We sell field equipment from a catalogue to spraying contractors, growers and agricultural colleges. They ask for a battery-powered six-rotor drone that sprays crops on small or steep plots, and that folds for the road.

1. We expect to sell 300 a year, without battery.
2. It carries 10 litres of liquid. With our standard battery it must not exceed 25 kg at take-off, the limit of our customers' permits, and must hover for at least 9 minutes on 80 per cent of the charge.
3. That battery gives 22.2 V and 32 Ah, weighs 4.2 kg, and is 120 mm wide and 70 mm high. Its plug has two 8 mm contacts and a keying rib.
4. Opposite rotors stand 1,200 mm apart, the class we list.
5. With a full tank and any one rotor stopped, it must still come down under control.
6. From 1 m above the crop it covers a band at least 3.5 m wide, at 3.5 litres a minute or more.
7. One person folds it without tools. Folded, it stands on a 1,200 x 800 mm pallet, at most 650 mm high with the battery on. An arm that is let go must not slam down.
8. It survives a landing on one side at twice its full weight.
9. It works with crop chemicals, in drips and spray. The filler opening is at least 35 mm wide and can be reached with the battery on.
10. Customers change a complete arm, a leg or a propeller blade themselves, with ordinary hand tools.
11. Parts and labour should stay under 2,600 euros, and tooling under 40,000 euros.
12. We are a small-batch metalworking shop with some plastics moulding. We can't work carbon fibre, and our tools for large hollow plastic parts can't form threads.

## Design

**What the air has to carry**

I budget 9.4 kg for the dry craft. With 4.2 kg of battery and 10 kg of liquid it takes off at 23.6 kg, or 232 N, so each rotor holds 39 N in hover. Manoeuvres need more, and I size each rotor and arm for 68 N.

Neighbouring rotors on a 1,200 mm circle stand 600 mm apart. Large discs save power, so I take 554 mm propellers, which leave 46 mm between discs. The ideal power for 38.6 N is about 312 W; at 70 per cent efficiency it is 446 W at each shaft, or 2.7 kW for six, and about 3.2 kW from the battery at 84 per cent for motors and controllers. Eighty per cent of 710 Wh then lasts 10.7 minutes. Power goes up as the disc shrinks, so a 450 mm propeller would give 8.7 minutes and miss the target.

At an estimated 4,700 rpm, 446 W is 0.9 N m. A 320 rpm/V motor gives 0.03 N m per ampere: 1.2 N m at 40 A for good, 1.8 at 60 A for a short time. At 68 N the propeller asks about 1.6 N m. I buy the wound stators, magnets and bearings, and turn the base and bell from 6061 and the shaft and magnet ring from steel, which is our own trade. Two 698 bearings stand against a shoulder 9.5 mm long.

If one rotor stops, the controller can shut down the opposite one and fly on four. That balances in yaw only if the lost pair turned opposite ways, so the rotors alternate round the circle. Two neighbours turning alike can break this for some failures. The four that are left can't steer yaw apart from tilt, so the craft may turn as it comes down. Four rotors give 4 x 68 = 272 N against 232 N. Each then needs about 1.4 N m, above its lasting rating, so it is a way to land and not to finish the field.

**Where the arms go**

A spread craft is far too wide for the pallet. Arms that fold sideways would each be 430 mm long with hinges only 170 mm apart, and would lie across one another. Folded up, they would take the height past 900 mm. Folded down they hang beside the tank. With the tubes' axis 494 mm above the floor and a fold of 75 degrees, the lowest corner of the motor mount clears the floor by 33 mm. That sets the height of the legs.

The arm is a drawn 7075 tube, 25 x 1.5 mm. At the mouth of its socket, 395 mm from the rotor, 68 N gives 27 N m and 44 MPa, with a deflection of 2.6 mm. A 20 x 1.5 mm tube would bend twice as far.

Lift turns the arm about its hinge with 68 x 0.43 = 29 N m. A locking pin 15 mm from the pivot would see 1.9 kN if it carried that. Instead the socket's shoulder presses on the fork, above the pivot, and the sprung latch pin holds only the arm's own weight. Raising the arm pushes the pin back and it snaps shut.

A falling arm releases about 2.7 J. Six nested disc springs squeeze the fork on two bronze flanges with 1,950 N. At a friction of 0.2 that brakes with 3.3 N m, or 4.3 J over 75 degrees. Four springs would brake with only 2.9 J, which leaves too little for oily flanges. Dry, it needs no separate damper, but the nut must be set with care.

**The body**

The arm's moment at the middle of its fork is 68 x 0.453 = 31 N m. Two plates 40 mm apart take it as a push and a pull of about 730 N. One 4.5 mm plate of the same weight would see some 207 MPa across its 44 mm tab, which phenolic laminate doesn't stand. So the body is a routed phenolic sandwich, 2.5 mm on top and 2 mm below, with six tenoned side panels. Carbon would be lighter, but we can't work it.

The battery lies on top under two straps. Below it, a drip guard shields a varnished distribution board with a keyed outlet for each arm; the planned 60 A fuses aren't in the model yet. The battery socket stands on the bottom plate, so the top plate lifts off without a lead. A keyway stops a reversed plug before its contacts meet. Two power leads and a signal lead run through each fork and tube, with liners at the metal edges and slack for the fold.

**Liquid**

The tank hangs between the legs on four posts with soft bushes. It has 3 mm HDPE walls and about 10.8 litres of room. A blow mould would eat too much of the tooling money at 300 a year, so the tank is rotomoulded, and turned necks with the threads are spin-welded on. The filler stands on a spout ahead of the body, clear of the battery, with a 40 mm bore. The pump hangs under the rear half. The liquid's middle lies 11 mm behind the rotors' centre, a moment of only 1.1 N m.

One 110 degree nozzle covers 2.86 m from 1 m up, which is too little. Two of them 1,414 mm apart cover 4.27 m, and give 4 litres a minute at 3 bar from a 5 litre pump. They sit on a cross bar clear of the skids. A rigid bar would be 1,452 mm long, so both ends fold through 90 degrees. An index plunger 24 mm from the hinge bolt locks each one; a 30 N snag at the nozzle puts about 620 N on its pin.

**Landing**

Four splayed legs and two skids are 12 x 1.5 mm tube in 7075. Twice the full weight on one skid is 232 N a leg. The skid lies 108 mm outboard of the leg's top, which makes 25 N m against the tube's yield of about 58 N m. One moulded half, used sixteen times, makes all eight joints of the legs with skids and rails, so they need a single tool. Foam sleeves take the ground.

**Making and assembly**

At this volume, forks, sockets, mounts and boom hinges are milled from 6061 without special tooling, and pins and posts are turned. The blades are glass-filled nylon from two moulds, one for each hand.

Each arm is built and wired on the bench, pinned in its fork and brought to the bottom plate. Leg sockets, posts, board and electronics follow, then the top plate. The leak-tested tank hangs next, then legs, spray bar and skids. Propellers go on last, once the motors' directions have been checked. For service the top plate comes off, the arm is unplugged, and its fork is unscrewed. On the four front and rear arms, three of the fork's lower screws also hold a leg socket, and the tank hides some of them, so the spray bar, which passes under the tank, and then the tank have to come off first, and the craft must be propped up.

**Check against the brief**

- Take-off mass: not shown yet. The budget's 23.6 kg leaves only 1.4 kg under the limit of 25, so every part's mass has to be added up, and the craft weighed.
- 10 litres: met, with about 8 per cent of spare room. The tank has no baffles, so a half-full load will slosh; flights at half load must show before release whether it needs them.
- Hover: 10.7 minutes by estimate, to be tested.
- Rotor spacing: met, 1,200 mm.
- Battery: the straps go round 120 x 70 mm. Its length and peak current, and its plug's rib and contact spacing, drawn as 11 mm, have to be got from its maker.
- One rotor stopped: 1.17 times the weight, to be tested. That leaves little thrust for manoeuvres, and the heading may be lost. The controller must first be shown to find a dead rotor and keep the craft level, and those who set the brief asked whether a turning descent will do. The speed controllers' limit is set at 59 A, far above the lasting 40 A, so that the last four motors can draw that much for the landing: at 22.2 V and 84 per cent that is 1,100 W at each shaft, for about 70.5 N each, or 1.22 times the weight, if blades, arms and the battery's voltage under that load prove good for it.
- Band and flow: 4.27 m by geometry and 4 litres a minute by the tips' rating. Rotor wash and wind will change the band; to be tested.
- Pallet: met, about 720 x 1,036 mm, and about 590 mm high with the battery.
- Folding without tools: met, but in a fixed order: blades inward, front and rear arms, booms, side arms.
- Slamming arm: 4.3 J of braking against 2.7 J, to be tested. Oily spray on the flanges lowers the friction. The six disc springs are enough down to 0.13, where four would already fail below 0.19. Oil can bring it to about 0.1, where the springs take only 2.1 J and the stop gets the rest, so the arm would still slam. This stays open: the hinge needs seals that keep oil off the flanges, or a damper, and the drop must then be tested with oil on it too. The price of six springs is an arm that folds more stiffly.
- One-sided landing: the leg tube has a factor of 2.3 against yield, and the skid, loaded at the tip of its foot, only 1.6; the whole gear is to be tested.
- Chemicals, drips and spray: to be tested. Filler: met, 40 mm.
- Service: met for a complete arm, leg or blade with ordinary tools, but a front or rear arm needs the spray bar and the tank off, and blades are matched in pairs and so are changed two at a time. A motor mount alone is riveted to its tube, so its rivet must be drilled out.
- Cost: not costed, so neither limit is shown; parts, hours and tools have to be priced before release. The single joint moulding, the rotomoulded tank, stock tubes and unmoulded metal fittings serve it.

Two more weak spots stay open. Nylon blades are heavier and softer than carbon, so their root stress has to be worked out for moist nylon, and they need an overspeed test before any flight. All drives at 60 A, with the pump and the electronics, would draw 364 A, just over the battery socket's 360 A peak. The speed controllers' limit of 59 A brings that down to 358 A, which is still close to the peak, so the flight controller must cap the throttle while all six turn, or the socket must be rated higher.

design.py (build123d, millimetres) builds the pieces and their assembly, and ends with product, the parts list, where each made piece names the folder of its shop programs. Its other words: bodies: what moves as one, the first standing still; joins: how the copies of a body hold; joints: a tree, each at 0 in the pose drawn; after: joints that move first; holds_by: the pair that keeps a setting, or hand, or load; stops: copies that meet at the end of a range; springs: their two ends; cables: drawn only; order: each copy with the way it comes from, and how far; show: about six seconds of the product at work; carries: the load of its use; yearly: how many are made in a year; spec: the ratings, loads, sizes and flows of such a product; drives: what moves each axis; tools: tool points with their payload; balances: it walks, flies, swims or balances. Part 1 of 4:

FILE: design.py
"""Six-rotor folding crop sprayer, 1200 wheelbase, 10 litres; arms and boom spread, blades folded, battery off."""

import functools
import math

from build123d import *


UP = (Align.CENTER, Align.CENTER, Align.MIN)
DOWN = (Align.CENTER, Align.CENTER, Align.MAX)
SIDES = (1, -1)


def sin(degrees):
    return math.sin(math.radians(degrees))


def cos(degrees):
    return math.cos(math.radians(degrees))


def polar(radius, angle, across=0):
    """The point at radius along the direction angle, moved to the left by across."""
    return radius * cos(angle) - across * sin(angle), radius * sin(angle) + across * cos(angle)


# ISO metric coarse threads and their clearance holes
PITCH = {2.5: 0.45, 3: 0.5, 4: 0.7, 6: 1, 8: 1.25}
TAP_DRILL = {2.5: 2.05, 3: 2.5, 4: 3.3, 8: 6.8}
CLEAR = {2.5: 2.9, 3: 3.4, 4: 4.5}
SINK_D = 6.8  # countersink for ISO 10642 M3
G14_D, G14_PITCH, G18_D, G18_PITCH = 13.16, 1.337, 9.73, 0.907  # ISO 228 G1/4 and G1/8
LEAD_IN = 0.5

# Layout
WHEELBASE = 1200
ROTOR_R = WHEELBASE / 2
ARM_ANGLES = range(0, 360, 60)
SIDE_ANGLES = range(30, 360, 60)
TURNS = (1, -1) * 3  # each rotor's sense from above, 1 anticlockwise: they alternate, as a flight controller's stock hexacopter setting has them
ARM_Z = 494
ARM_D, ARM_WALL = 25, 1.5
CLAMP_PLAY, SLIT = 0.04, 1.2  # for tubes that are drawn to h9

# Body
FLAT_R, TAB_R, TAB_W, GAP = 150, 169, 44, 40
TOP_T, BOTTOM_T = 2.5, 2
BOTTOM_TAB_R = TAB_R - 3  # the folding socket swings past it
DECK_Z, ROOF_Z = ARM_Z - GAP / 2, ARM_Z + GAP / 2
BELLY_Z, TOP_Z = DECK_Z - BOTTOM_T, ROOF_Z + TOP_T
STANDOFF_R = 140
PANEL_R, PANEL_T, PANEL_HALF, PANEL_NOTCH_X, PANEL_NOTCH_Z, PANEL_PLAY = 146.5, 1.5, 58, 49, 2, 0.1
TENON_X, TENON_W, TENON_H, TENON_RELIEF, MORTISE_L, MORTISE_W = 29, 30, 2, 2.2, 31, 1.8
STRAP_X, STRAP_Y, STRAP_W, STRAP_T, STRAP_SLOT, STRAP_END_X = 44, 55, 20, 1.5, (3.5, 21.2), -31
FRONT_ARCH = [(-46, 16, 14), (-24, 44, 30), (6, 56, 40), (52, 40, 20), (49, 18, 30)]  # x, z, radius
REAR_ARCH = [(-45, 22, 30), (-32, 50, 14), (2, 52, 20), (22, 24, 30), (45, 12, 8)]
GUARD_SCREWS = [(-54, -52), (-54, 12), (54, -52), (54, 12)]
GUARD_R, GUARD_T, GUARD_DROP = 88, 1, 8  # sheds what drips through the strap slots clear of the board
INLET_AT, INLET_SIZE = (-92, 88), (22, 11)
INLET_BODY, INLET_LIFT, INLET_SCREWS = (28, 14, 23), 15, 12  # it stands on the bottom plate, so that the top plate lifts off without a lead
INLET_KEY = (2.4, 2.5, 12)  # keyway for the rib of the battery's plug: turned round, the rib meets the face before the contacts do
PUMP_WAY_AT, PUMP_WAY = (127, 40), 16  # the bare hole passes the pump lead's MR30 plug, 14 across its corners
GROMMET_AT, AERIAL_ASIDE = (-PUMP_WAY_AT[0], PUMP_WAY_AT[1]), 4.5  # an aerial leaves by each
RUBBER_GROMMET_HOLE = 12  # hole in the panel
RUBBER_GROMMET_T = 2  # panel thickness
RUBBER_GROMMET_BORE = 8  # bore, for the cable
RUBBER_GROMMET_OD = 16  # flange diameter
RUBBER_GROMMET_F = 2  # flange thickness, each side
RUBBER_GROMMET_H = 6  # height over all
RUBBER_GROMMET_SKIN = 0  # skin that closes the bore at the outer face, 0 if open

# Arm hinge: x runs outward from the plates' tab, z up from the tube's axis
FOLD = 75  # as far as the tank and the rails let an arm swing
PIVOT_X, PIVOT_Z, PIVOT_D, PIVOT_PLAY = 1, -14.5, 5, 0.04
PIVOT_HEAD, PIVOT_KEY, PIVOT_THREAD, PIVOT_RELIEF = (8.5, 3.5), (3, 2.5), (4, 7.5), (3, 1.2)  # a hexagon socket at one end and M4 at the other
PIVOT_BUSH_D, PIVOT_BUSH_L, PIVOT_BUSH_FLANGE, PIVOT_PRESS = 7, 10, (11, 1), 0.02  # a flanged bronze bush in each end of one reamed bore
# Six nested disc springs squeeze the fork's cheeks on the bushes' flanges with 1950 N. That brakes the fold with 3.3 N m at a friction of 0.2, so a dropped arm
# spends its 2.7 J before it meets the stop. The nut is drawn a quarter turn past touching, before the fork is screwed to the plates
DISC, DISC_FREE, DISC_FITTED, DISCS = (5.2, 10, 0.5), 0.75, 0.56, 6  # DIN 2093 A 10, and its heights
DISC_WASHER, PIVOT_WASHER = (5.3, 10, 1), (4.3, 9, 0.8)
FORK_BACK, FORK_W, FORK_GAP, FORK_WALL, FORK_CORNER = -43, 38, 24, 5, 5.5
FORK_SCREWS = [(x, side * 15.5) for side in SIDES for x in (-37, -8)]
FORK_THREAD, FORK_WAY = 7.5, 20
HEEL_X, HEEL_Z = 5, -25  # the nose reaches 12 from the pivot, under the socket's shoulder
FORK_WINDOW = [(-32, -11, 3.5), (-14, -11, 3.5), (-14, 0, 3.5), (-32, 0, 3.5)]
LATCH_X, LATCH_Z, LATCH_D, LATCH_TRAVEL = -14, 7.5, 5, 5
LATCH_SLOT = (LATCH_TRAVEL + LATCH_D + 0.06, LATCH_D + 0.2)
LATCH_L, KNOB_D, KNOB_H, KNOB_EDGE = FORK_W + 0.6, 8, 4.5, 0.8
SPRING_D, SPRING_WIRE, SPRING_COILS, SPRING_FREE = 3.9, 0.4, 16, 25
SPRING_BORE, SPRING_FLOOR, SPRING_Y = 4.2, -33, 15.5
KEEPER_X, KEEPER_D = -24, 1.5  # a wire through here holds both springs back while the latch pin goes in
SPRING_L = LATCH_X - LATCH_D / 2 - SPRING_FLOOR
CORE_W, SHOULDER_W, SHOULDER_L, SHOULDER_TOP, SHOULDER_UNDER = FORK_GAP - 2 * PIVOT_BUSH_FLANGE[1], 30, 15, 15, -8
SLEEVE_D, SLEEVE_END, TUBE_START, CABLE_WAY = 29, 36, 5, 16
LINER_D, LINER_BORE, LINER_FLANGE, LINER_L, LINER_EDGE = CABLE_WAY - 0.1, 14, (24.6, 1), (15.8, 5), 0.5  # at the hinge and at the mount
KEEL_W, KEEL_Z, KEEL_FILLET, PINCH_Z, PINCH_SEAT = 10, -20.5, 4.5, -16.8, 6
SOCKET_PINCH_X, PEG_X, PEG_Z, PEG_HOLE, BELLY_X, SOCKET_SLIT_X = 31, 13.5, -18, 3.1, 9, 32
SAW_D, SAW_Z = 32, -25.5  # the slits end in the arc of the saw
TAIL_X, TAIL_TOP = -17, LATCH_Z - LATCH_D / 2 - 0.03  # the latch pin lies on the tail


def nose_x(z):
    """The fork's nose, on which the shoulder's underside comes to rest when the arm is folded."""
    return PIVOT_X + (SHOULDER_UNDER - PIVOT_Z - (z - PIVOT_Z) * cos(FOLD)) / sin(FOLD)


FORK_SIDE = [(FORK_BACK, -GAP / 2), (-0.5, -GAP / 2, FORK_CORNER), (HEEL_X, HEEL_Z, 1), (nose_x(HEEL_Z), HEEL_Z, 1), (nose_x(-10), -10, 1), (0, -5.5, FORK_CORNER), (0, GAP / 2),
             (FORK_BACK, GAP / 2)]
SOCKET_SIDE = [(TAIL_X, TAIL_TOP, 0.5), (TAIL_X, 2, 2), (-2, -20, 5.5), (BELLY_X, PEG_Z, 6), (21, PEG_Z, 6), (26, KEEL_Z, 3), (SLEEVE_END, KEEL_Z, 3),
               (SLEEVE_END, SHOULDER_TOP), (0, SHOULDER_TOP), (0, TAIL_TOP, 4.5)]
SHOULDER_SIDE = [(0, SHOULDER_TOP), (0, -2), (5, SHOULDER_UNDER), (SHOULDER_L + KEEL_FILLET, SHOULDER_UNDER, KEEL_FILLET), (SHOULDER_L + KEEL_FILLET, -SHOULDER_TOP),
                 (SLEEVE_END + 1, -SHOULDER_TOP), (SLEEVE_END + 1, SHOULDER_TOP)]
SHOULDER_END = [(-SHOULDER_W / 2, KEEL_Z), (SHOULDER_W / 2, KEEL_Z), (SHOULDER_W / 2, SHOULDER_TOP, 5), (-SHOULDER_W / 2, SHOULDER_TOP, 5)]

# Motor mount: x runs outward from the rotor's axis, z up from the tube's axis
BOX_IN, BOX_OUT, BOX_W, BOX_TOP, BOX_BOTTOM, BOX_WALL, BOX_ROOF = -40, 33, 40, 13, -11, 2, 3
COLLAR_D, COLLAR_END, TUBE_END = 28, -70, -42
LUG_L, KEEL_CUT, MOUNT_PINCH_X, MOUNT_SLIT_X = 15, -COLLAR_D / 2 - 0.2, (-66.2, -58.8), -56
VENT_X, VENT_Z, VENT_H, VENT_CUTTER, VENT_DEPTH, VENT_RUN = (-18.5, 11), (-6.5, -1.5, 3.5), 1.6, 16, 3, 2
COVER_T, COVER_THREAD = 1, 6.5
WEEP_X, WEEP_D = -27, 8  # under the feed plug: spray that comes in by the vents runs out through the cover
COVER_SCREWS = [(x, side * (BOX_W / 2 - 4)) for x in (BOX_IN + 4, BOX_OUT - 4) for side in SIDES]
BOX_ROOM = [(x, side * y, 4.5) for side in SIDES for x, y in
            [(BOX_OUT - BOX_WALL, 9), (BOX_OUT - 11, BOX_W / 2 - BOX_WALL), (BOX_IN + 11, BOX_W / 2 - BOX_WALL), (BOX_IN + BOX_WALL, 9)][::side]]
RIVET_X, RIVET_HOLE = -51, 3.3  # through collar and tube: it sets the rotor's axis upright and keeps the mount on
BLIND_RIVET_D = 3.2  # body diameter
BLIND_RIVET_GRIP = 3.25  # stack that it is drawn set in
BLIND_RIVET_HEAD = 6.7  # head diameter
BLIND_RIVET_RIM = 0.45  # thickness of the head's rim, over the sheet
BLIND_RIVET_CROWN = 1.3  # height of the head over the sheet
BLIND_RIVET_SINK = 0.0  # depth of the 120 degree countersink, 0 for a dome head
BLIND_RIVET_BULB = 4.6  # diameter of the set blind end
BLIND_RIVET_MANDREL = 2  # mandrel diameter
ESC_X, ESC_SIZE, PAD_T = 4, (44, 26, 12), 0.5
FEED_PLUG, FEED_NOSE = (12.5, 12), (10, 7)  # it passes the liners, so that the arm's lead is threaded ready made
PHASE_PLUG, PHASE_PIN, PHASE_BLOCK, PHASE_Y, PHASE_RISE = (5.2, 12), (3.5, 7), (8, 18, 6), (-5.5, 0, 5.5), 3.3
TUBE_X = TUBE_START + LINER_FLANGE[1]
TUBE_L = ROTOR_R + TUBE_END - LINER_FLANGE[1] - TAB_R - TUBE_X

# Motor: z up from the mount's roof
CAN_D, FOOT_D, RIB_D, BASE_H, RIBS, RIB_T = 76, 62, 74, 7, 24, 1.6
BASE_FLOOR, BASE_HUB_D, RIB_IN_R = 2, 40, 29.5
MOTOR_SCREWS = [polar(16, angle) for angle in range(45, 360, 90)]  # four M4 on 32
LEAD_X, LEAD_HOLE, BARB_ROOM = -23, 11, 12.2
BASE_SEAT, BASE_SPIGOT = 22, 1.5  # the base is centred in the mount's roof
BEARING, BEARING_SEAT = (8, 19, 6), 18.99  # 698, pressed into an M7 seat with retaining compound, which keeps a warm ring from creeping
SHAFT_D = BEARING[0] - 0.01  # a push fit by hand in the inner rings, which lie between bell and circlip
LEDGE_D, LEDGE_L = 16.5, 9.5  # the shoulder between the two outer rings holds the rotor both ways
BEARING_Z = (0, BEARING[2] + LEDGE_L)
BELL_Z = BEARING_Z[1] + BEARING[2]
STATOR_D, STATOR_H, STATOR_BORE, STATOR_Z, STATOR_SEAT, SLOTS, POLES = 62, 10, 24, 10.5, 27, 24, 28
COIL_END, AIR_GAP, MAGNET_H = 3, 0.5, 12
RING_Z, RING_TOP, RING_BORE, RING_EDGE, RIM_Z, RIM_EDGE, SEAT_Z, SEAT_D = 7.6, 24, 72, 0.3, 27, 0.8, 31, 28
BELL_RECESS = [(5.5, 34.5, 24.2), (12, 34.5, 25.2)]  # from radius, to radius, ceiling
SHAFT_HEAD, SHAFT_END, SHAFT_GROOVE, PRESS = (10, 2), -2.2, (7.6, 0.9), 0.03  # groove for a DIN 471 circlip

# Propeller: the blade's x runs from its pivot to its tip, y to the leading edge
HINGE_R, HUB_W, EAR_T, BLOCK_L, HUB_SCREW_R, CAP_T, HUB_BORE = 21, 17, 4, 24, 8, 3, 5
CAP_WINDOW, CAP_WINDOW_X = (10.2, 10, 2.5), 10
SEAM_H, SEAM_DEPTH = 1.2, 0.8  # along both flanks of the block, level with the ears
ROOT_T, ROOT_L, EYE_D, EYE_H, EYE_DRAFT = 4.2, 12, 11, 8.4, 1  # the eye is a boss twice as high as the root, and no wall is thick enough to sink
CUFF_L, CUFF_RIB = 30, 1.6
BLADE_WASHER, BUSH_D, BUSH_BORE = (6.4, 12, 1), 6, 4.1
CORD, CORD_GAP = 2, 1.6  # an O-ring on each root, squeezed 20 per cent, sets the friction of its pivot
ROOT_Z = EAR_T + BLADE_WASHER[2]
HUB_H, HUB_PILOT = ROOT_Z + EYE_H + CORD_GAP, SHAFT_HEAD[1] + 0.3
TOE_IN = math.degrees(math.atan((HINGE_R - BLOCK_L / 2 - HUB_W / 2) / (HUB_W / 2)))  # folded blades lean together, each on the hub's block
BLADE_SWING = 2 * (90 + TOE_IN)
BLADE = [  # x, leading y, trailing y, leading z, trailing z, thickness, leading land, trailing land
    (9, 7.6, -7.6, 0, 0, 3.6, 2.6, 2.6), (14, 8.2, -8.4, 0.1, -0.1, 3.9, 2.4, 2.2), (22, 10, -12, 1.4, -1.8, 4.2, 1.8, 1.4), (32, 12, -18.5, 3.8, -4.8, 4.3, 1.5, 0.9),
    (43, 13.5, -26, 5.8, -8, 4.3, 1.4, 0.8), (55, 14, -29, 6.8, -9, 4.3, 1.4, 0.8), (72, 14, -26, 7.4, -6, 4.2, 1.4, 0.8), (98, 13, -21, 7.8, -2, 4, 1.3, 0.8),
    (130, 12, -17, 8.2, 1.3, 3.6, 1.2, 0.8), (165, 10.5, -13, 8.6, 3.9, 3.1, 1.1, 0.8), (200, 8.6, -9.8, 9, 5.8, 2.6, 1, 0.8), (230, 7.2, -7.4, 9.3, 7.1, 2.1, 0.9, 0.8),
    (256, 5.6, -5.4, 9.6, 8.1, 1.6, 0.9, 0.8)]
AEROFOIL = [(0.06, 0.5), (0.17, 0.87), (0.33, 1), (0.55, 0.82), (0.8, 0.4)]  # share of the chord, share of the thickness

# Landing gear
GEAR_D, GEAR_WALL, SEAT_PLAY = 12, 1.5, 0.1
SKID_X, SKID_L, LEG_Y, SPLAY, RAIL_Z = 236, 530, 107, 13.4, 271
FOAM_D, FOAM_L, FOAM_END, FOAM_BORE = 38, 110, 269, 11.5
SKID_Z = FOAM_D / 2
RAIL_X = SKID_X - (RAIL_Z - SKID_Z) * sin(SPLAY) / cos(SPLAY)
LEG_X = SKID_X - (BELLY_Z - SKID_Z) * sin(SPLAY) / cos(SPLAY)
BUTT = GEAR_D / 2 + 0.3  # a tube's end stands this far from the axis of the one that it meets
LEG_SEAT, LEG_BOLT = 4, 15  # down the leg from the plate
LEG_L = (BELLY_Z - SKID_Z) / cos(SPLAY) - LEG_SEAT - BUTT
RAIL_L = 2 * (LEG_Y - BUTT)
FLANGE_T, FLANGE_R, LEG_BOSS_H = 8, 5, 24  # the flange is stronger in bending than the leg
LEG_BOSS = [(-7.5, -8.5, 4), (14.5, -8.5, 4), (14.5, 8.5, 4), (-7.5, 8.5, 4)]
TEE_D, TEE_RUN, TEE_BRANCH, TEE_GAP, TEE_LUG_D, TEE_LUG_H, TEE_PILOT, TEE_CLEAR, DRAFT = 17, 30, 22, 0.6, 6.6, 6.6, 2.4, 3.1, 1.5
TEE_SCREWS = [(9.4, 9.4), (-8, -9.4)]  # clearance holes; their mirror images are the pilots

# Boom: x runs outward
BOOM_D, BOOM_WALL, BOOM_HINGE_X, NOZZLE_X, BOOM_FOLD = 20, 1, 208, 707, 90
ROOT_IN, ROOT_W, ROOT_H, ROOT_PINCH, ROOT_SEAT = -24, 20, 22, (-16, 9.6), -8
ROOT_SLEEVE_D, ROOT_SLEEVE_END, ROOT_LUG = 18, -9, (12, 13.2)  # the sleeve and its two lugs clamp the middle boom
RAIL_PIN = (3, 20, 0.6)  # an ISO 8752 spring pin through root and rail holds the bar fore and aft
ROOT_HINGE = BOOM_HINGE_X - RAIL_X
CLEVIS_GAP, TONGUE_T, STOP_PLAY = 11, 10.8, 0.03  # the root's two ears hold the knuckle's tongue, so the bolt is in double shear
EAR_H = (ROOT_H - CLEVIS_GAP) / 2
BOOM_WASHER, BOOM_WASHER_SEAT = (8.4, 16, 1.6), (17.5, 1.3)  # the rubber washer lies in the tongue and is squeezed by an eighth
LOCK_R, LOCK_ANGLE, LOCK_HOLE = 24, 225, 5.1  # from the bolt, clear of the rail and of the folded arm: an index plunger in the upper ear drops into the tongue's tail
LOCK_AT = polar(LOCK_R, LOCK_ANGLE)
LOCK_THREAD, LOCK_PIN, LOCK_TRAVEL, LOCK_HEX, LOCK_KNOB = (8, 0.75, 5), 5, 5, (10, 5), (18, 17)
TAIL_REACH, LOBE_REACH = 22.5, 24.5  # the tail's flat end meets the floor of the clevis when the boom is spread
ROOT_STOP, ROOT_NOSE = ROOT_HINGE - TAIL_REACH - STOP_PLAY, ROOT_W / 2 - 0.3
ROOT_PLAN = [(ROOT_IN, -ROOT_LUG[1], 3), (-1, -ROOT_LUG[1], 5.5), (10.5, -LOBE_REACH, 7), (ROOT_HINGE - 13, -LOBE_REACH, 7), (ROOT_HINGE - 4, -ROOT_W / 2, 5.5),
             *[(ROOT_HINGE + ROOT_NOSE, -side * ROOT_W / 2, ROOT_NOSE) for side in SIDES], (-7, ROOT_W / 2, 5.5), (-12, ROOT_LUG[1], 3), (ROOT_IN, ROOT_LUG[1], 3)]
KNUCKLE_END, SPIGOT_L, SPIGOT_BORE, SPIGOT_SCREW = 14, 25, 9, 19
KNUCKLE_WEB = ROOT_W / 2 + STOP_PLAY  # meets the ears' side when the boom is folded
KNUCKLE_PLAN = [(-TAIL_REACH, -12, 5), (-TAIL_REACH, -TAIL_REACH, 5), (-12, -TAIL_REACH, 5), (0.5, -ROOT_W / 2, 5.5), (KNUCKLE_END, -ROOT_W / 2), (KNUCKLE_END, ROOT_W / 2), (-6, ROOT_W / 2, 10)]
SPIGOT_D = BOOM_D - 2 * BOOM_WALL - SEAT_PLAY
BOLT_HEAD, BOLT_EDGE, BOLT_D, BOLT_PLAY = (13, 18), 1.5, 8, 0.04
BOLT_THREAD, BOLT_RELIEF, BOLT_WASHER = (6, 11), (4.6, 1.5), (6.4, 12, 1.6)
CLAMP_X, CLAMP_D, CLAMP_LUG, CLAMP_FOOT, CLAMP_PINCH = (-13, 16), 29, (12, 17.5), (18, -19), (1.5, 13.2)
CLAMP_SIDE = [(CLAMP_X[0], CLAMP_FOOT[1], 4), (CLAMP_X[1], CLAMP_FOOT[1], 7), (CLAMP_X[1], CLAMP_LUG[1], 7), (CLAMP_X[0], CLAMP_LUG[1], 7)]
CLAMP_POCKET, CLAMP_POCKET_FLOOR = (CLAMP_X[0] + 3, CLAMP_X[1] - 3), 12  # in the screws' flank, between two ribs
BOOM_L = NOZZLE_X + CLAMP_X[1] - BOOM_HINGE_X - KNUCKLE_END
MIDDLE_L = 2 * (RAIL_X + ROOT_SEAT - 0.5)
SHANK_Z, SHANK_IN, VALVE_Z, VALVE_DIP, NOZZLE_Z, TIP_Z, FITTING_L = -29, -35, -41, 38, -80, -107, 15
NOZZLE_SPIGOT, NOZZLE_SEAT, NOZZLE_SCREW_Z, NOZZLE_SCREW_HOLE = (7.9, 8.5), 8, -15, 3.2  # a cross screw holds the fan along the boom
HOSE_D, SUCTION_D, TEE_X, TIE_X = 8, 10, 126, (116, 136)
HOSE_TEE_D, HOSE_TEE_L = 14.5, 50
HOSE_TEE_Z = RAIL_Z - (GEAR_D + HOSE_TEE_D) / 2

# Tank: z up from its shoulders
TANK_Z, TANK_WALL, TANK_R, BLEND, WING_BLEND = 450, 3, 8, 3, 5
TANK_HALF, TANK_FLOOR, CROWN, CROWN_HALF = 92, -152, 17, 44
TANK_END, CORNER_Y = 220, 123  # as long ahead of the centre as behind it, and tapered between the folded arms: 10.8 litres, 8 per cent over its rating
NOSE_Z, CHIN_Z, KEEL_FRONT, BILGE_Y, BILGE_Z, BILGE_BACK_Z = -78, -85, -46, -20, -125, -146
WING_HALF, WING_Y, WING_TOP, WING_FRONT_Z, WING_ROOT_Z, WING_BACK_Z = 124, 79, -2, -50, -78, -108
SPOUT_Y, SPOUT_D, SPOUT_TOP, SPOUT_LIP_Z, SPOUT_ROOT_Z, SPOUT_R = -256, 69, 13, 0, -38, 6
NECK_D, NECK_PITCH, NECK_TOP, NECK_BORE, NECK_SPIGOT, NECK_FLANGE = 56, 3, 34, 40, 45, 64
SUMP_Y, SUMP_D, SUMP_Z = -30, 64, -160
OUTLET_D, OUTLET_PITCH, OUTLET_Z, OUTLET_BORE, OUTLET_SPIGOT, OUTLET_FLANGE = 32, 2, -172, 18, 25, 48
WELD_FLANGE_T, DRIVE_NOTCHES, DRIVE_NOTCH_D = 3, 4, 6  # the spin welder's chuck drives each neck by the notches in its flange
POST_X, POST_Y, LUG_TOP, LUG_END, LUG_R = 104, 100, 2, 117, 6
LUG_T = LUG_PRONG = 5 * TANK_WALL  # room for the powder to flow
LUG_SLOT, LUG_WASHER, PUMP_WASHER = 12, (4.3, 20, 1.2), (4.3, 12, 1)  # each lug is a fork
# Two soft bushes fill each lug's slot and take up the moulding's shrinkage; post and washer squeeze their flanges by a fifth
TANK_BUSH_D, TANK_BUSH_L, TANK_BUSH_FLANGE, TANK_BUSH_FITTED = LUG_SLOT + 0.2, 6.5, (18, 2.5), 2
POSTS = [(x * POST_X, y * POST_Y) for y in SIDES for x in SIDES]
POST_D, POST_SPIGOT, POST_FOOT, POST_THREAD = 7, 6, (TANK_BUSH_FLANGE[0], 3.5), 9  # the foot covers the bush
POST_Z, POST_SPIGOT_L, POST_RIM = LUG_TOP + TANK_BUSH_FITTED, LUG_T + 2 * TANK_BUSH_FITTED, 1
POST_L = BELLY_Z - FLANGE_T - TANK_Z - POST_Z
GASKET_T, GASKET_GAP = 3, 2.5  # 50 Shore, squeezed a sixth by hand
FILLER_D, FILLER_RIM, FILLER_H, FILLER_ROOF, FLUTES, FLUTE_D, FLUTE_DEPTH = 65, (70, 3), 22.5, 3, 12, 8, 0.8
DRAIN_D, DRAIN_FLOOR, DRAIN_DEPTH, DRAIN_CONE, DRAIN_FLUTES, DRAIN_FLUTE_DEPTH = 41, 7, 10.7, 7, 8, 2
STRAINER_RIM, STRAINER_H, STRAINER_WINDOW = 22, 36, 17  # its windows reach down to the sump's floor
BREATHER_Y, BREATHER_D, BREATHER_VENT_Z = 175, 12, 11
INSERT_D, INSERT_L, INSERT_THREAD, INSERT_ROOM = 8, 10, 8.5, 11  # in blind bosses, so that the floor stays whole
PUMP_Y, PUMP_DROP, PUMP_PORT_Y, PUMP_HALF, PUMP_PLATE = 110, 29, 42, 38, 4  # a pump of 123 x 76 x 52
PUMP_SCREWS = [(side * 30, y) for side in SIDES for y in (-38, 8)]
PUMP_FOOT, PUMP_SLEEVE = (9, 13, 2.5), (4.2, 6)  # the rubber foot's waist, flange and flange's height; its steel sleeve
PUMP_FOOT_H = PUMP_PLATE + 2 * PUMP_FOOT[2]
PUMP_SOCKET_Y, PUMP_SOCKET_X, M12_THREAD, M12_PLUG = -7, 25, (12, 1, 8), (14.5, 40)  # the pump's socket and its lead's plug, IEC 61076-2-101 M12 A
ELBOW_AXIS, ELBOW_REACH = 16.5, 27

# Electrics
BOARD_R, BOARD_CORNER_R, BOARD_T, BOARD_LIFT = 62, 66, 3, 8
BOARD_Z = DECK_Z + BOARD_LIFT
BOARD_TOP = BOARD_Z + BOARD_T
BOARD_SCREWS = [polar(38, angle) for angle in (30, 150, 210, 330)]
PUMP_OUTLET, MODULE_OUTLET, SIGNAL_SIDE = 30, 270, 90
SMALL_SIDES = (PUMP_OUTLET, MODULE_OUTLET, SIGNAL_SIDE)
TERMINAL_R, TERMINAL_SIDES, LUG_ANGLES = 54, (150, 210), (130, 160)  # plus and minus, each on a corner of its own
TERMINAL, TERMINAL_PIN, TERMINAL_THREAD, TERMINAL_WASHER = (16, 10), 10, 9.5, (8.4, 16, 1.6)
RING_PALM, RING_HOLE, RING_REACH, RING_BARREL = (14, 2), 8.4, 27, (7, 9, 13)  # a ring terminal for 25 mm2 and M8
XT60, MR30, PLUG_L = (15.5, 8.2), (13, 5.2), 22
XT60_PINS, MR30_PINS, PIN_PLAY = (8.4, (-3.6, 3.6), 2.7), (7.2, (-3.5, 0, 3.5), 1.9), 0.3  # the board sockets' pins: behind the edge, across, hole
PILOT_SIZE, PILOT_PAD = (50, 40, 14), (36, 30, 3)
BATTERY_LEAD_D, POWER_LEAD_D, PHASE_LEAD_D, SIGNAL_LEAD_D, PUMP_LEAD_D, AERIAL_D = 10, 4.2, 3.5, 2, 4.5, 1.4
ARM_LEADS = [(3, -2.5, POWER_LEAD_D), (-3, -2.5, POWER_LEAD_D), (0, 2.5, SIGNAL_LEAD_D)]  # plus, minus and throttle: y, z, diameter
PUMP_WAY_LEADS = [(0, 0, PUMP_LEAD_D), (0, AERIAL_ASIDE, AERIAL_D)]
LEAD_TIE_Z = (402, 352)
MODULE_Y, MODULE_SIZE, RECEIVER_Y, RECEIVER_SIZE = -124, (46, 24, 18), 112, (42, 26, 12)


def outline(corners):
    """A flat shape from corners (x, y) or (x, y, radius)."""
    with BuildSketch() as shape:
        Polygon(*[corner[:2] for corner in corners], align=None)
        for x, y, *radius in corners:
            if radius:
                fillet(shape.vertices().sort_by_distance((x, y, 0))[0], radius[0])
    return shape.sketch


def steps(*rings):
    """Half the section of a turned piece, from corners (diameter, z)."""
    return outline([(d / 2, z) for d, z in rings])


def tapped_hole(d, depth, drilled=None):
    """A blind thread at each current place, drilled three pitches deeper."""
    Hole(d / 2, depth)
    Hole(TAP_DRILL[d] / 2, drilled or depth + 3 * PITCH[d] + 0.5)


# Body


def plate_outline(tab_r):
    root = (FLAT_R - TAB_W / 4) / cos(30)
    return outline([(*polar(r, angle, across), 2) for angle in ARM_ANGLES for r, across in ((root, -TAB_W / 2), (tab_r, -TAB_W / 2), (tab_r, TAB_W / 2), (root, TAB_W / 2))])


MORTISES = [(polar(PANEL_R, angle, side * TENON_X), angle + 90) for angle in SIDE_ANGLES for side in SIDES]
STRAP_SLOTS = [(x * STRAP_X, y * STRAP_Y) for x in SIDES for y in SIDES]
FORK_HOLES = [polar(TAB_R + x, angle, y) for angle in ARM_ANGLES for x, y in FORK_SCREWS]
STANDOFFS = [polar(STANDOFF_R, angle) for angle in SIDE_ANGLES]
INLET_HOLES = [(INLET_AT[0] + side * INLET_SCREWS / 2, INLET_AT[1]) for side in SIDES]
LEAD_WAYS = [(PUMP_WAY_AT, PUMP_WAY), (GROMMET_AT, RUBBER_GROMMET_HOLE)]


def inlet_window():
    with BuildSketch() as window:
        RectangleRounded(INLET_SIZE[0] + 0.4, INLET_SIZE[1] + 0.4, 3.2)
    return window.sketch


def make_top_plate():
    with BuildPart() as plate:
        with BuildSketch():
            add(plate_outline(TAB_R))
            with Locations(*[Location(at, angle) for at, angle in MORTISES]):
                SlotOverall(MORTISE_L, MORTISE_W, mode=Mode.SUBTRACT)
            with Locations(*STRAP_SLOTS):
                SlotOverall(STRAP_SLOT[1], STRAP_SLOT[0], rotation=90, mode=Mode.SUBTRACT)
            with Locations(INLET_AT):
                add(inlet_window(), mode=Mode.SUBTRACT)
            with Locations(*STANDOFFS):
                Circle(CLEAR[3] / 2, mode=Mode.SUBTRACT)
        extrude(amount=TOP_T)
        with Locations(*[(x, y, TOP_T) for x, y in FORK_HOLES + GUARD_SCREWS]):
            CounterSinkHole(CLEAR[3] / 2, SINK_D / 2, counter_sink_angle=90)
    return plate.part


def make_bottom_plate():
    with BuildPart() as plate:
        with BuildSketch():
            add(plate_outline(BOTTOM_TAB_R))
            with Locations(*[Location(at, angle) for at, angle in MORTISES]):
                SlotOverall(MORTISE_L, MORTISE_W, mode=Mode.SUBTRACT)
            with Locations(*FORK_HOLES, *STANDOFFS, *BOARD_SCREWS, *INLET_HOLES):
                Circle(CLEAR[3] / 2, mode=Mode.SUBTRACT)
            with Locations(*POSTS):
                Circle(CLEAR[4] / 2, mode=Mode.SUBTRACT)
            for at, d in LEAD_WAYS:
                with Locations(at):
                    Circle(d / 2, mode=Mode.SUBTRACT)
        extrude(amount=BOTTOM_T)
    return plate.part


def make_drip_guard():
    with BuildPart() as guard:
        Cylinder(GUARD_R, GUARD_T, align=UP)
        with Locations(*GUARD_SCREWS):
            Hole(CLEAR[3] / 2)
    return guard.part


def panel_outline():
    edge, near, far = GAP / 2 - PANEL_PLAY, TENON_X - TENON_W / 2, TENON_X + TENON_W / 2
    tenon = [(near, edge), (near, edge + TENON_H), (far, edge + TENON_H), (far, edge)]
    half = [*[(x, -y) for x, y in tenon], (PANEL_HALF, -edge), (PANEL_HALF, PANEL_NOTCH_Z), (PANEL_NOTCH_X, PANEL_NOTCH_Z, 1.5), (PANEL_NOTCH_X, edge), *tenon[::-1]]
    with BuildSketch() as panel:
        add(outline([*half, *[(-x, *rest) for x, *rest in half[::-1]]]))
        with Locations(*[(across * x, up * edge) for across in SIDES for up in SIDES for x in (near - TENON_RELIEF / 2, far + TENON_RELIEF / 2)]):
            Circle(TENON_RELIEF / 2, mode=Mode.SUBTRACT)  # the cutter's reliefs beside each tenon
    return panel.sketch


def make_side_panel():
    with BuildPart() as panel:
        extrude(panel_outline(), amount=PANEL_T)
    return panel.part


# Arm


def make_hinge_fork():
    with BuildPart() as fork:
        with BuildSketch(Plane.XZ):
            add(outline(FORK_SIDE))
            add(outline(FORK_WINDOW), mode=Mode.SUBTRACT)
            with Locations((PIVOT_X, PIVOT_Z)):
                Circle(PIVOT_D / 2, mode=Mode.SUBTRACT)
            with Locations((LATCH_X - LATCH_TRAVEL / 2, LATCH_Z)):
                SlotOverall(*LATCH_SLOT, mode=Mode.SUBTRACT)
            with Locations((KEEPER_X, LATCH_Z)):
                Circle(KEEPER_D / 2, mode=Mode.SUBTRACT)
        extrude(amount=FORK_W / 2, both=True)
        extrude(fork_gap(), amount=GAP, both=True, mode=Mode.SUBTRACT)
        with Locations(Plane.YZ):
            Hole(FORK_WAY / 2)  # the cables' way
            with Locations(*[(side * SPRING_Y, LATCH_Z) for side in SIDES]):
                Hole(SPRING_BORE / 2, -SPRING_FLOOR)
        with Locations(*[(x, y, GAP / 2) for x, y in FORK_SCREWS]):
            tapped_hole(3, FORK_THREAD, GAP / 2 - LATCH_Z)
        with Locations(*[Location((x, y, -GAP / 2), (180, 0, 0)) for x, y in FORK_SCREWS]):
            tapped_hole(3, FORK_THREAD)
    return fork.part


def fork_gap():
    back = FORK_BACK + FORK_WALL
    return outline([(back, FORK_GAP / 2, FORK_CORNER), (back, -FORK_GAP / 2, FORK_CORNER), (20, -FORK_GAP / 2), (20, FORK_GAP / 2)])


def clamp_ring(d, lugs, radius=KEEL_FILLET):
    """A ring's outside with its lugs (width, reach), blended in."""
    with BuildSketch() as ring:
        Circle(d / 2)
        for width, reach in lugs:
            with Locations((0, reach / 2)):
                Rectangle(width, abs(reach))
        fillet(ring.vertices().filter_by(lambda v: abs(math.hypot(v.X, v.Y) - d / 2) < 1e-4 and abs(v.Y) > 1), radius)
    return ring.sketch


def saw_slit(x, mouth):
    """What the slitting saw takes, from the clamp's mouth to its centre at x."""
    with BuildSketch() as slit:
        with Locations(((x + mouth) / 2, SAW_Z)):
            SlotOverall(abs(mouth - x) + SAW_D, SAW_D)
    return slit.sketch


def make_arm_socket():
    with BuildPart() as socket:
        with BuildSketch(Plane.YZ.offset(SHOULDER_L)):
            add(clamp_ring(SLEEVE_D, [(KEEL_W, KEEL_Z)]))
        extrude(amount=SLEEVE_END - SHOULDER_L)
        with BuildSketch(Plane.YZ.offset(SHOULDER_L)):
            add(outline(SHOULDER_END))
        extrude(amount=TAIL_X - SHOULDER_L)
        with BuildPart(mode=Mode.INTERSECT):
            with BuildSketch(Plane.XZ):
                add(outline(SOCKET_SIDE))
            extrude(amount=CORE_W / 2, both=True)
            with BuildSketch(Plane.XZ):
                add(outline(SHOULDER_SIDE))
            extrude(amount=SHOULDER_W / 2, both=True)
        with Locations(Plane.YZ.offset(SLEEVE_END)):
            CounterSinkHole((ARM_D + CLAMP_PLAY) / 2, ARM_D / 2 + LEAD_IN, SLEEVE_END - TUBE_START, 90)
            Hole(CABLE_WAY / 2)
        with Locations(*[Location((PIVOT_X, side * CORE_W / 2, PIVOT_Z), (-90 * side, 0, 0)) for side in SIDES]):
            CounterSinkHole(PIVOT_BUSH_D / 2, PIVOT_BUSH_D / 2 + 0.3, CORE_W / 2, 90)
        pinch_holes([SOCKET_PINCH_X])
        extrude(Plane.XZ * saw_slit(SOCKET_SLIT_X, SLEEVE_END + SAW_D), amount=SLIT / 2, both=True, mode=Mode.SUBTRACT)
        with Locations(Location((PEG_X, 0, PEG_Z), (180, 0, 0))):
            Hole(1.5, 8)  # M3 for the screw that pegs the tube
    return socket.part


def pinch_holes(places):
    """M3 across a keel: spot face and clearance on the +y side, thread on the other."""
    with Locations(*[Location((x, KEEL_W, PINCH_Z), (-90, 0, 0)) for x in places]):
        Hole(PINCH_SEAT / 2, KEEL_W / 2)
        Hole(CLEAR[3] / 2, KEEL_W)
        Hole(1.5, 2 * KEEL_W)


DISC_STACK = DISC_FITTED + (DISCS - 1) * DISC[2]
PIVOT_GRIP = FORK_W + DISC_WASHER[2] + DISC_STACK
PIVOT_SHANK = round(PIVOT_GRIP - 0.6, 1)  # it ends inside the far cheek, so that the nut bears on the springs alone
PIVOT_END = PIVOT_SHANK + PIVOT_THREAD[1]


def stud(d, relief, shoulder, end):
    """A threaded end from its tip to its shoulder, with the relief (diameter, width) in which the thread runs out."""
    return [(d - 2 * LEAD_IN, end), (d, end - LEAD_IN), (d, shoulder + relief[1]), (relief[0], shoulder + relief[1]), (relief[0], shoulder)]


def make_pivot_pin():
    d, (head, high) = PIVOT_D - PIVOT_PLAY, PIVOT_HEAD
    with BuildPart() as pin:
        with BuildSketch(Plane.XZ):
            add(steps((0, PIVOT_END), *stud(PIVOT_THREAD[0], PIVOT_RELIEF, PIVOT_SHANK, PIVOT_END), (d - 0.6, PIVOT_SHANK), (d, PIVOT_SHANK - 0.3), (d, 0), (head, 0),
                      (head, LEAD_IN - high), (head - 2 * LEAD_IN, -high), (0, -high)))
        revolve()
        with BuildSketch(Plane.XY.offset(-high)):
            RegularPolygon(PIVOT_KEY[0] / 2, 6, major_radius=False)
        extrude(amount=PIVOT_KEY[1], mode=Mode.SUBTRACT)
    return pin.part


PIVOT_BUSH_PROFILE = [(PIVOT_BUSH_D - 0.6, -PIVOT_BUSH_L), (PIVOT_BUSH_D + PIVOT_PRESS, 0.5 - PIVOT_BUSH_L), (PIVOT_BUSH_D + PIVOT_PRESS, 0), (PIVOT_BUSH_FLANGE[0], 0), PIVOT_BUSH_FLANGE]


def make_pivot_bush():
    with BuildPart() as bush:  # its flange runs dry, and retaining compound seals its seat
        with BuildSketch(Plane.XZ):
            add(steps((PIVOT_D, -PIVOT_BUSH_L), *PIVOT_BUSH_PROFILE, (PIVOT_D, PIVOT_BUSH_FLANGE[1])))
        revolve()
    return bush.part


LATCH_END = LATCH_L / 2 + KNOB_H
LATCH_PROFILE = [(2.2, LATCH_END), (3, LATCH_END - 0.4), (3, LATCH_L / 2 + 1), (2.3, LATCH_L / 2 + 1), (2.3, LATCH_L / 2), (LATCH_D, LATCH_L / 2)]  # M3 with its relief


def make_latch_pin():
    with BuildPart() as pin:
        with BuildSketch(Plane.XZ):
            add(steps((0, LATCH_END), *LATCH_PROFILE, *[(d, -z) for d, z in LATCH_PROFILE[::-1]], (0, -LATCH_END)))
        revolve()
    return pin.part


def make_latch_knob():
    with BuildPart() as knob:
        Cylinder(KNOB_D / 2, KNOB_H, align=UP)
        chamfer(knob.edges().sort_by(Axis.Z)[-1], KNOB_EDGE)
        Hole(1.5)
    return knob.part


def make_ring(bore, d, height):
    with BuildPart() as ring:
        Cylinder(d / 2, height, align=UP)
        Hole(bore / 2)
    return ring.part


def make_latch_spring():
    return make_ring(SPRING_D - 2 * SPRING_WIRE, SPRING_D, SPRING_L)


def make_tube(d, wall, length, *cross_holes):
    """A tube along z, with a lead-in at each end; a cross hole is (z, diameter, the directions of the walls that it passes)."""
    with BuildPart() as tube:
        Cylinder(d / 2, length, align=UP)
        chamfer(tube.edges().filter_by(GeomType.CIRCLE), LEAD_IN)
        Hole(d / 2 - wall)
        for z, hole, angles in cross_holes:
            with Locations(*[Rot(0, 0, angle) * Location((d / 2, 0, z), (0, 90, 0)) for angle in angles]):
                Hole(hole / 2, d / 2)
    return tube.part


TUBE_PEG = (PEG_X - TUBE_X, PEG_HOLE, (90,))
TUBE_RIVET = (ROTOR_R + RIVET_X - TAB_R - TUBE_X, RIVET_HOLE, (180,))  # drilled in one jig with the peg's hole
LEG_HOLE = (LEG_BOLT - LEG_SEAT, CLEAR[3], (90, 270))
RAIL_HOLE = (RAIL_L / 2, RAIL_PIN[0], (90, 270))
BOOM_HOLE = (SPIGOT_SCREW - KNUCKLE_END, CLEAR[3], (90, 270))


def make_arm_tube():
    return make_tube(ARM_D, ARM_WALL, TUBE_L, TUBE_PEG, TUBE_RIVET)


def make_liner(length):
    """Keeps the leads off the metal; the tube's end holds its flange on z = 0, and its sleeve lines the way below."""
    with BuildPart() as liner:
        Cylinder(LINER_FLANGE[0] / 2, LINER_FLANGE[1], align=UP)
        Cylinder(LINER_D / 2, length, align=DOWN)
        Hole(LINER_BORE / 2)
        chamfer(liner.edges().filter_by(GeomType.CIRCLE).filter_by(lambda edge: edge.radius < LINER_D / 2 - 0.1), LINER_EDGE)
    return liner.part


def make_hinge_liner():
    return make_liner(LINER_L[0])


def make_mount_liner():
    return make_liner(LINER_L[1])


VENT_REACH = VENT_CUTTER / 2 - VENT_DEPTH
VENTS = [*[((x, side * (BOX_W / 2 + VENT_REACH)), 0) for side in SIDES for x in VENT_X], ((BOX_OUT + VENT_REACH, 0), 90)]


def make_motor_mount():
    with BuildPart() as mount:
        with BuildSketch(Plane.YZ.offset(BOX_IN)):
            add(clamp_ring(COLLAR_D, [(KEEL_W, KEEL_Z)]))
        extrude(amount=COLLAR_END - BOX_IN)
        with Locations((COLLAR_END + LUG_L, 0, KEEL_CUT)):
            Box(BOX_W, BOX_W, 10, align=(Align.MIN, Align.CENTER, Align.MAX), mode=Mode.SUBTRACT)
        with BuildSketch(Plane.XY.offset(BOX_BOTTOM)):
            add(box_outline())
        extrude(amount=BOX_TOP - BOX_BOTTOM)
        with BuildSketch(Plane.XY.offset(BOX_BOTTOM)):
            add(outline(BOX_ROOM))
        extrude(amount=BOX_TOP - BOX_ROOF - BOX_BOTTOM, mode=Mode.SUBTRACT)
        with BuildSketch(*[Plane.XY.offset(z) for z in VENT_Z]):
            with Locations(*[Location(at, angle) for at, angle in VENTS]):
                SlotOverall(VENT_CUTTER + VENT_RUN, VENT_CUTTER)
        extrude(amount=VENT_H / 2, both=True, mode=Mode.SUBTRACT)
        with Locations(Location((COLLAR_END, 0, 0), (0, -90, 0))):
            CounterSinkHole((ARM_D + CLAMP_PLAY) / 2, ARM_D / 2 + LEAD_IN, TUBE_END - COLLAR_END, 90)
            Hole(CABLE_WAY / 2, BOX_IN + 8 - COLLAR_END)
        for places, d in ((MOTOR_SCREWS, CLEAR[4]), ([(0, 0)], BASE_SEAT), ([(LEAD_X, 0)], LEAD_HOLE)):
            with Locations(*[(x, y, BOX_TOP) for x, y in places]):
                Hole(d / 2, BOX_ROOF)
        with Locations(*[Location((x, y, BOX_BOTTOM), (180, 0, 0)) for x, y in COVER_SCREWS]):
            tapped_hole(2.5, COVER_THREAD)
        with Locations(Location((RIVET_X, COLLAR_D / 2, 0), (-90, 0, 0))):
            Hole(RIVET_HOLE / 2, COLLAR_D / 2)
        pinch_holes(MOUNT_PINCH_X)
        extrude(Plane.XZ * saw_slit(MOUNT_SLIT_X, COLLAR_END - SAW_D), amount=SLIT / 2, both=True, mode=Mode.SUBTRACT)
    return mount.part


def box_outline(inset=0):
    return outline([(BOX_IN + inset, -BOX_W / 2, 1), (BOX_OUT, -BOX_W / 2, 1), (BOX_OUT, BOX_W / 2, 1), (BOX_IN + inset, BOX_W / 2, 1)])


def make_mount_cover():
    with BuildPart() as cover:  # the controller's heat sink
        extrude(box_outline(0.3), amount=COVER_T)
        with Locations(*COVER_SCREWS):
            Hole(CLEAR[2.5] / 2)
        with Locations((WEEP_X, 0)):
            Hole(WEEP_D / 2)
    return cover.part


# Motor

BASE_TOP = BELL_Z
BASE_PROFILE = [(FOOT_D, 0), (RIB_D, BASE_H - 0.5), (RIB_D, BASE_H), (STATOR_SEAT, BASE_H), (STATOR_SEAT, STATOR_Z), (STATOR_BORE - 0.04, STATOR_Z),
                (STATOR_BORE - 0.04, BASE_TOP - LEAD_IN), (STATOR_BORE - 0.04 - 2 * LEAD_IN, BASE_TOP)]
UPPER_SEAT = [(BEARING[1] + 0.6, BASE_TOP), (BEARING_SEAT, BASE_TOP - 0.3), (BEARING_SEAT, BEARING_Z[1]), (LEDGE_D, BEARING_Z[1])]
LOWER_SEAT = [(BEARING[1] + 0.6, -BASE_SPIGOT), (BEARING_SEAT, 0.3 - BASE_SPIGOT), (BEARING_SEAT, BEARING[2]), (LEDGE_D, BEARING[2])]

BASE_FOOT = [(BASE_SEAT - 0.7, -BASE_SPIGOT), (BASE_SEAT - 0.1, 0.3 - BASE_SPIGOT), (BASE_SEAT - 0.1, 0)]


def rib_outline():
    with BuildSketch() as rib:
        with Locations((RIB_IN_R + 5, 0)):
            SlotOverall(10, RIB_T)
    return rib.sketch


def make_motor_base():
    with BuildPart() as base:
        with BuildSketch(Plane.XZ):
            add(steps(*BASE_FOOT, *BASE_PROFILE, *UPPER_SEAT, *LOWER_SEAT[::-1]))
        revolve()
        with BuildSketch(Plane.XY.offset(BASE_FLOOR)):
            Circle(CAN_D)
            Circle(BASE_HUB_D / 2, mode=Mode.SUBTRACT)
            with PolarLocations(0, RIBS):
                add(rib_outline(), mode=Mode.SUBTRACT)
        extrude(amount=BASE_H - BASE_FLOOR, mode=Mode.SUBTRACT)
        with Locations(*MOTOR_SCREWS):
            Hole(2)
        with Locations((LEAD_X, 0)):
            Hole(BARB_ROOM / 2)
    return base.part


SPIGOT_OD = RING_BORE - 0.04  # bonded
BELL_PROFILE = [(SPIGOT_OD - 0.8, BELL_Z), (SPIGOT_OD, BELL_Z + 0.4), (SPIGOT_OD, RING_TOP), (CAN_D, RING_TOP), (CAN_D, RIM_Z - RIM_EDGE), (CAN_D - 2 * RIM_EDGE, RIM_Z + 0.2), (SEAT_D, SEAT_Z)]
BELL_BORE = SHAFT_D - 0.02


def make_bell():
    with BuildPart() as bell:  # balanced with epoxy in its recess, once ring and magnets are bonded
        with BuildSketch(Plane.XZ):
            add(steps(*BELL_PROFILE, (BELL_BORE + 0.6, SEAT_Z), (BELL_BORE, SEAT_Z - 0.3), (BELL_BORE, BELL_Z)))
        revolve()
        for inner, outer, ceiling in BELL_RECESS:
            with BuildSketch(Plane.XY.offset(ceiling)):
                Circle(outer)
                Circle(inner, mode=Mode.SUBTRACT)
            extrude(amount=BELL_Z - ceiling, mode=Mode.SUBTRACT)
        with Locations((0, HUB_SCREW_R), (0, -HUB_SCREW_R)):
            Hole(1.5)  # the propeller seat: two M3 at 16
    return bell.part


def make_flux_ring():
    with BuildPart() as ring:
        Cylinder(CAN_D / 2, RING_TOP - RING_Z, align=UP)
        Hole(RING_BORE / 2)
        chamfer(ring.edges().filter_by(GeomType.CIRCLE), RING_EDGE)
    return ring.part


def make_motor_shaft():
    d, top = SHAFT_D, SEAT_Z + SHAFT_HEAD[1]
    with BuildPart() as shaft:
        with BuildSketch(Plane.XZ):
            add(steps((0, SHAFT_END), (d - 1, SHAFT_END), (d, SHAFT_END + 0.5), (d, -SHAFT_GROOVE[1]), (SHAFT_GROOVE[0], -SHAFT_GROOVE[1]), (SHAFT_GROOVE[0], 0), (d, 0), (d, SEAT_Z),
                      (SHAFT_HEAD[0] - 0.04, SEAT_Z), (SHAFT_HEAD[0] - 0.04, top - 0.4), (SHAFT_HEAD[0] - 0.84, top), (0, top)))
        revolve()
    return shaft.part


BUSH = (BUSH_BORE, BUSH_D - 0.05, HUB_H - EAR_T)


def make_bearing_ring(bore, d):
    with BuildPart() as ring:
        add(make_ring(bore, d, BEARING[2]))
        chamfer(ring.edges().filter_by(GeomType.CIRCLE), 0.3)
    return ring.part


def make_stator_core():
    with BuildPart() as core:
        with BuildSketch():
            Circle(STATOR_D / 2)
            Circle(STATOR_D / 2 - 1.3, mode=Mode.SUBTRACT)
            with PolarLocations(STATOR_D / 2, SLOTS, start_angle=180 / SLOTS):
                Rectangle(4, 1.6, mode=Mode.SUBTRACT)  # slot mouths
            with PolarLocations(24.5, SLOTS):
                Rectangle(11.6, 2.4)  # teeth
            Circle(19.5)
            Circle(STATOR_BORE / 2, mode=Mode.SUBTRACT)
        extrude(amount=STATOR_H)
        chamfer(core.faces().sort_by(Axis.Z)[0].edges().filter_by(lambda edge: edge.is_closed), LEAD_IN)
    return core.part


def make_stator_windings():
    with BuildPart() as coil:
        with BuildSketch(Plane.YZ.offset(20)):
            with Locations((0, STATOR_H / 2)):
                SlotOverall(STATOR_H + 2 * COIL_END, 5, rotation=90)
                Rectangle(2.4, STATOR_H, mode=Mode.SUBTRACT)
        extrude(amount=9.2)
    with BuildPart() as windings:
        with PolarLocations(0, SLOTS):
            add(coil.part)
    return windings.part


def make_magnets():
    with BuildPart() as magnets:
        with BuildSketch():
            Circle(RING_BORE / 2 - 0.02)
            Circle(STATOR_D / 2 + AIR_GAP, mode=Mode.SUBTRACT)
            with PolarLocations(STATOR_D / 2, POLES):
                Rectangle(9, 1.6, mode=Mode.SUBTRACT)
        extrude(amount=MAGNET_H)
    return magnets.part


def make_circlip():
    inner = SHAFT_GROOVE[0] / 2
    with BuildPart() as ring:
        with BuildSketch():
            with Locations((0, 0.3)):
                Circle(inner + 1.2)
            Rectangle(6.6, inner + 2.4, align=(Align.CENTER, Align.MAX))
            Circle(inner, mode=Mode.SUBTRACT)
            Rectangle(1.8, 10, align=(Align.CENTER, Align.MAX), mode=Mode.SUBTRACT)
            with Locations((-2.1, -5.1), (2.1, -5.1)):
                Circle(0.6, mode=Mode.SUBTRACT)
        extrude(amount=0.8)
    return ring.part


# Propeller


def hub_outline():
    with BuildSketch() as shape:
        SlotCenterToCenter(2 * HINGE_R, HUB_W)
    return shape.sketch


HINGES = [(side * HINGE_R, 0) for side in SIDES]
HUB_SCREWS = [(side * HUB_SCREW_R, 0) for side in SIDES]


def make_hub():
    with BuildPart() as hub:
        extrude(hub_outline(), amount=EAR_T)
        Box(BLOCK_L, HUB_W, HUB_H, align=UP)
        with Locations(*[(0, side * HUB_W / 2, EAR_T) for side in SIDES]):
            Box(BLOCK_L, 2 * SEAM_DEPTH, SEAM_H, align=UP, mode=Mode.SUBTRACT)
        Hole(HUB_BORE / 2)
        Cylinder(SHAFT_HEAD[0] / 2, HUB_PILOT, align=UP, mode=Mode.SUBTRACT)  # centres on the shaft's head
        with Locations(*HUB_SCREWS):
            Hole(CLEAR[3] / 2)
        with Locations(*HINGES):
            Hole(2)
    return hub.part


def make_hub_cap():
    with BuildPart() as cap:
        with BuildSketch():
            add(hub_outline())
            with Locations(*[(side * CAP_WINDOW_X, 0) for side in SIDES]):
                RectangleRounded(*CAP_WINDOW, mode=Mode.SUBTRACT)
        extrude(amount=CAP_T)
        Hole(HUB_BORE / 2)
        with Locations(*HINGES):
            Hole(BUSH_BORE / 2)
    return cap.part


def make_blade_bush():
    return make_ring(*BUSH)


def blade_section(x, lead, trail, lead_z, trail_z, thick, lead_land, trail_land, hand):
    """An aerofoil with a blunt land at each edge, where the mould parts."""
    def at(share, lift):
        return Vector(x, hand * (lead + (trail - lead) * share), lead_z + (trail_z - lead_z) * share + lift)

    def skin(way, part):
        land = lambda share: lead_land + (trail_land - lead_land) * share
        return [at(share, way * (land(share) / 2 + part * full * (thick - land(0.33)))) for share, full in [(0, 0), *AEROFOIL, (1, 0)]]

    crown = 0.5 if x < 2 * ROOT_L else 0.85
    upper, lower = skin(1, crown), skin(-1, 1 - crown)
    knots = [0, *[share for share, _ in AEROFOIL], 1]
    return Wire([Edge.make_spline(upper, parameters=knots), Edge.make_line(upper[-1], lower[-1]), Edge.make_spline(lower, parameters=knots), Edge.make_line(lower[0], upper[0])])


def make_blade(hand):
    """The two blades of a rotor are paired by their moments."""
    with BuildPart() as blade:
        with BuildSketch():
            Circle(HUB_W / 2)
            Rectangle(ROOT_L, HUB_W, align=(Align.MIN, Align.CENTER))
        extrude(amount=ROOT_T / 2, both=True)
        add(Solid.make_loft([blade_section(*row, hand) for row in BLADE]))
        with BuildPart():  # two ribs run from the eye to a point on the blade's back
            with BuildSketch(Plane.XY.offset(1)):
                cuff = add(outline([(0, 0.3 - EYE_D / 2), (CUFF_L, 0, 0.5), (0, EYE_D / 2 - 0.3)]))
                add(offset(cuff, -CUFF_RIB, mode=Mode.PRIVATE), mode=Mode.SUBTRACT)
            extrude(amount=EYE_H / 2)
            split(bisect_by=Plane((0, 0, EYE_H / 2 - 0.2), z_dir=(-1, 0, -CUFF_L)))
        with BuildSketch():
            Circle(EYE_D / 2)
        extrude(amount=EYE_H / 2, both=True, taper=EYE_DRAFT)
        Hole(BUSH_D / 2 + 0.05)
    return blade.part


def make_ccw_blade():
    return make_blade(1)


def make_cw_blade():
    return make_blade(-1)


# Landing gear

LEG_SCREWS = [(x - LEG_X, y - LEG_Y) for x, y in (FORK_HOLES[i] for i in (6, 7, 5))]  # three of the four under the fork above, and not in one line
LEG_POST = (POST_X - LEG_X, POST_Y - LEG_Y)
FLANGE_END, FLANGE_BACK, FLANGE_SIDE = BOTTOM_TAB_R - TAB_R - 0.5, -15, 20.5  # as the fork sees it: inside the plate's tab, past which the folding socket swings


def leg_flange(hand):
    inner_x, inner_y = LEG_SCREWS[0]
    under_fork = [Vector(polar(TAB_R + x, ARM_ANGLES[1], y)) - Vector(LEG_X, LEG_Y) for x, y in ((FLANGE_END, -TAB_W / 2), (FLANGE_END, FLANGE_SIDE), (FLANGE_BACK, FLANGE_SIDE))]
    corners = [(inner_x - 6, inner_y - 5, FLANGE_R), (LEG_POST[0], LEG_POST[1] - 7, FLANGE_R), *LEG_BOSS[1:3], *[(at.X, at.Y, FLANGE_R) for at in under_fork]]
    return outline([(x, hand * y, r) for x, y, r in corners])


def make_leg_socket(hand):
    with BuildPart() as socket:
        with BuildSketch():
            add(leg_flange(hand))
            with Locations(*[(x, hand * y) for x, y in LEG_SCREWS]):
                Circle(CLEAR[3] / 2, mode=Mode.SUBTRACT)
            with Locations((LEG_POST[0], hand * LEG_POST[1])):
                Circle(CLEAR[4] / 2, mode=Mode.SUBTRACT)
        extrude(amount=-FLANGE_T)
        extrude(outline(LEG_BOSS), amount=-LEG_BOSS_H)
        with Locations(Rot(0, 180 - SPLAY, 0) * Pos(0, 0, LEG_SEAT)):
            Cylinder((GEAR_D + SEAT_PLAY) / 2, 2 * LEG_BOSS_H, align=UP, mode=Mode.SUBTRACT)
        with Locations(Location((LEG_BOLT * sin(SPLAY), 0, -LEG_BOLT * cos(SPLAY)), (90, 0, 0))):
            Cylinder(LEG_HOLE[1] / 2, 30, mode=Mode.SUBTRACT)
    return socket.part


def make_leg_socket_a():
    return make_leg_socket(1)


def make_leg_socket_b():
    return make_leg_socket(-1)


def make_leg():
    return make_tube(GEAR_D, GEAR_WALL, LEG_L, LEG_HOLE)


def make_rail():
    return make_tube(GEAR_D, GEAR_WALL, RAIL_L, RAIL_HOLE)


def make_skid():
    return make_tube(GEAR_D, GEAR_WALL, SKID_L)


def make_foot_sleeve():
    return make_ring(FOAM_BORE, FOAM_D, FOAM_L)


def tee_channels():
    with BuildPart() as channels:
        Cylinder(GEAR_D / 2, 2 * TEE_RUN, rotation=(0, 90, 0))
        Cylinder(GEAR_D / 2, 2 * TEE_BRANCH, rotation=(-90, 0, 0), align=UP)
    return channels.part
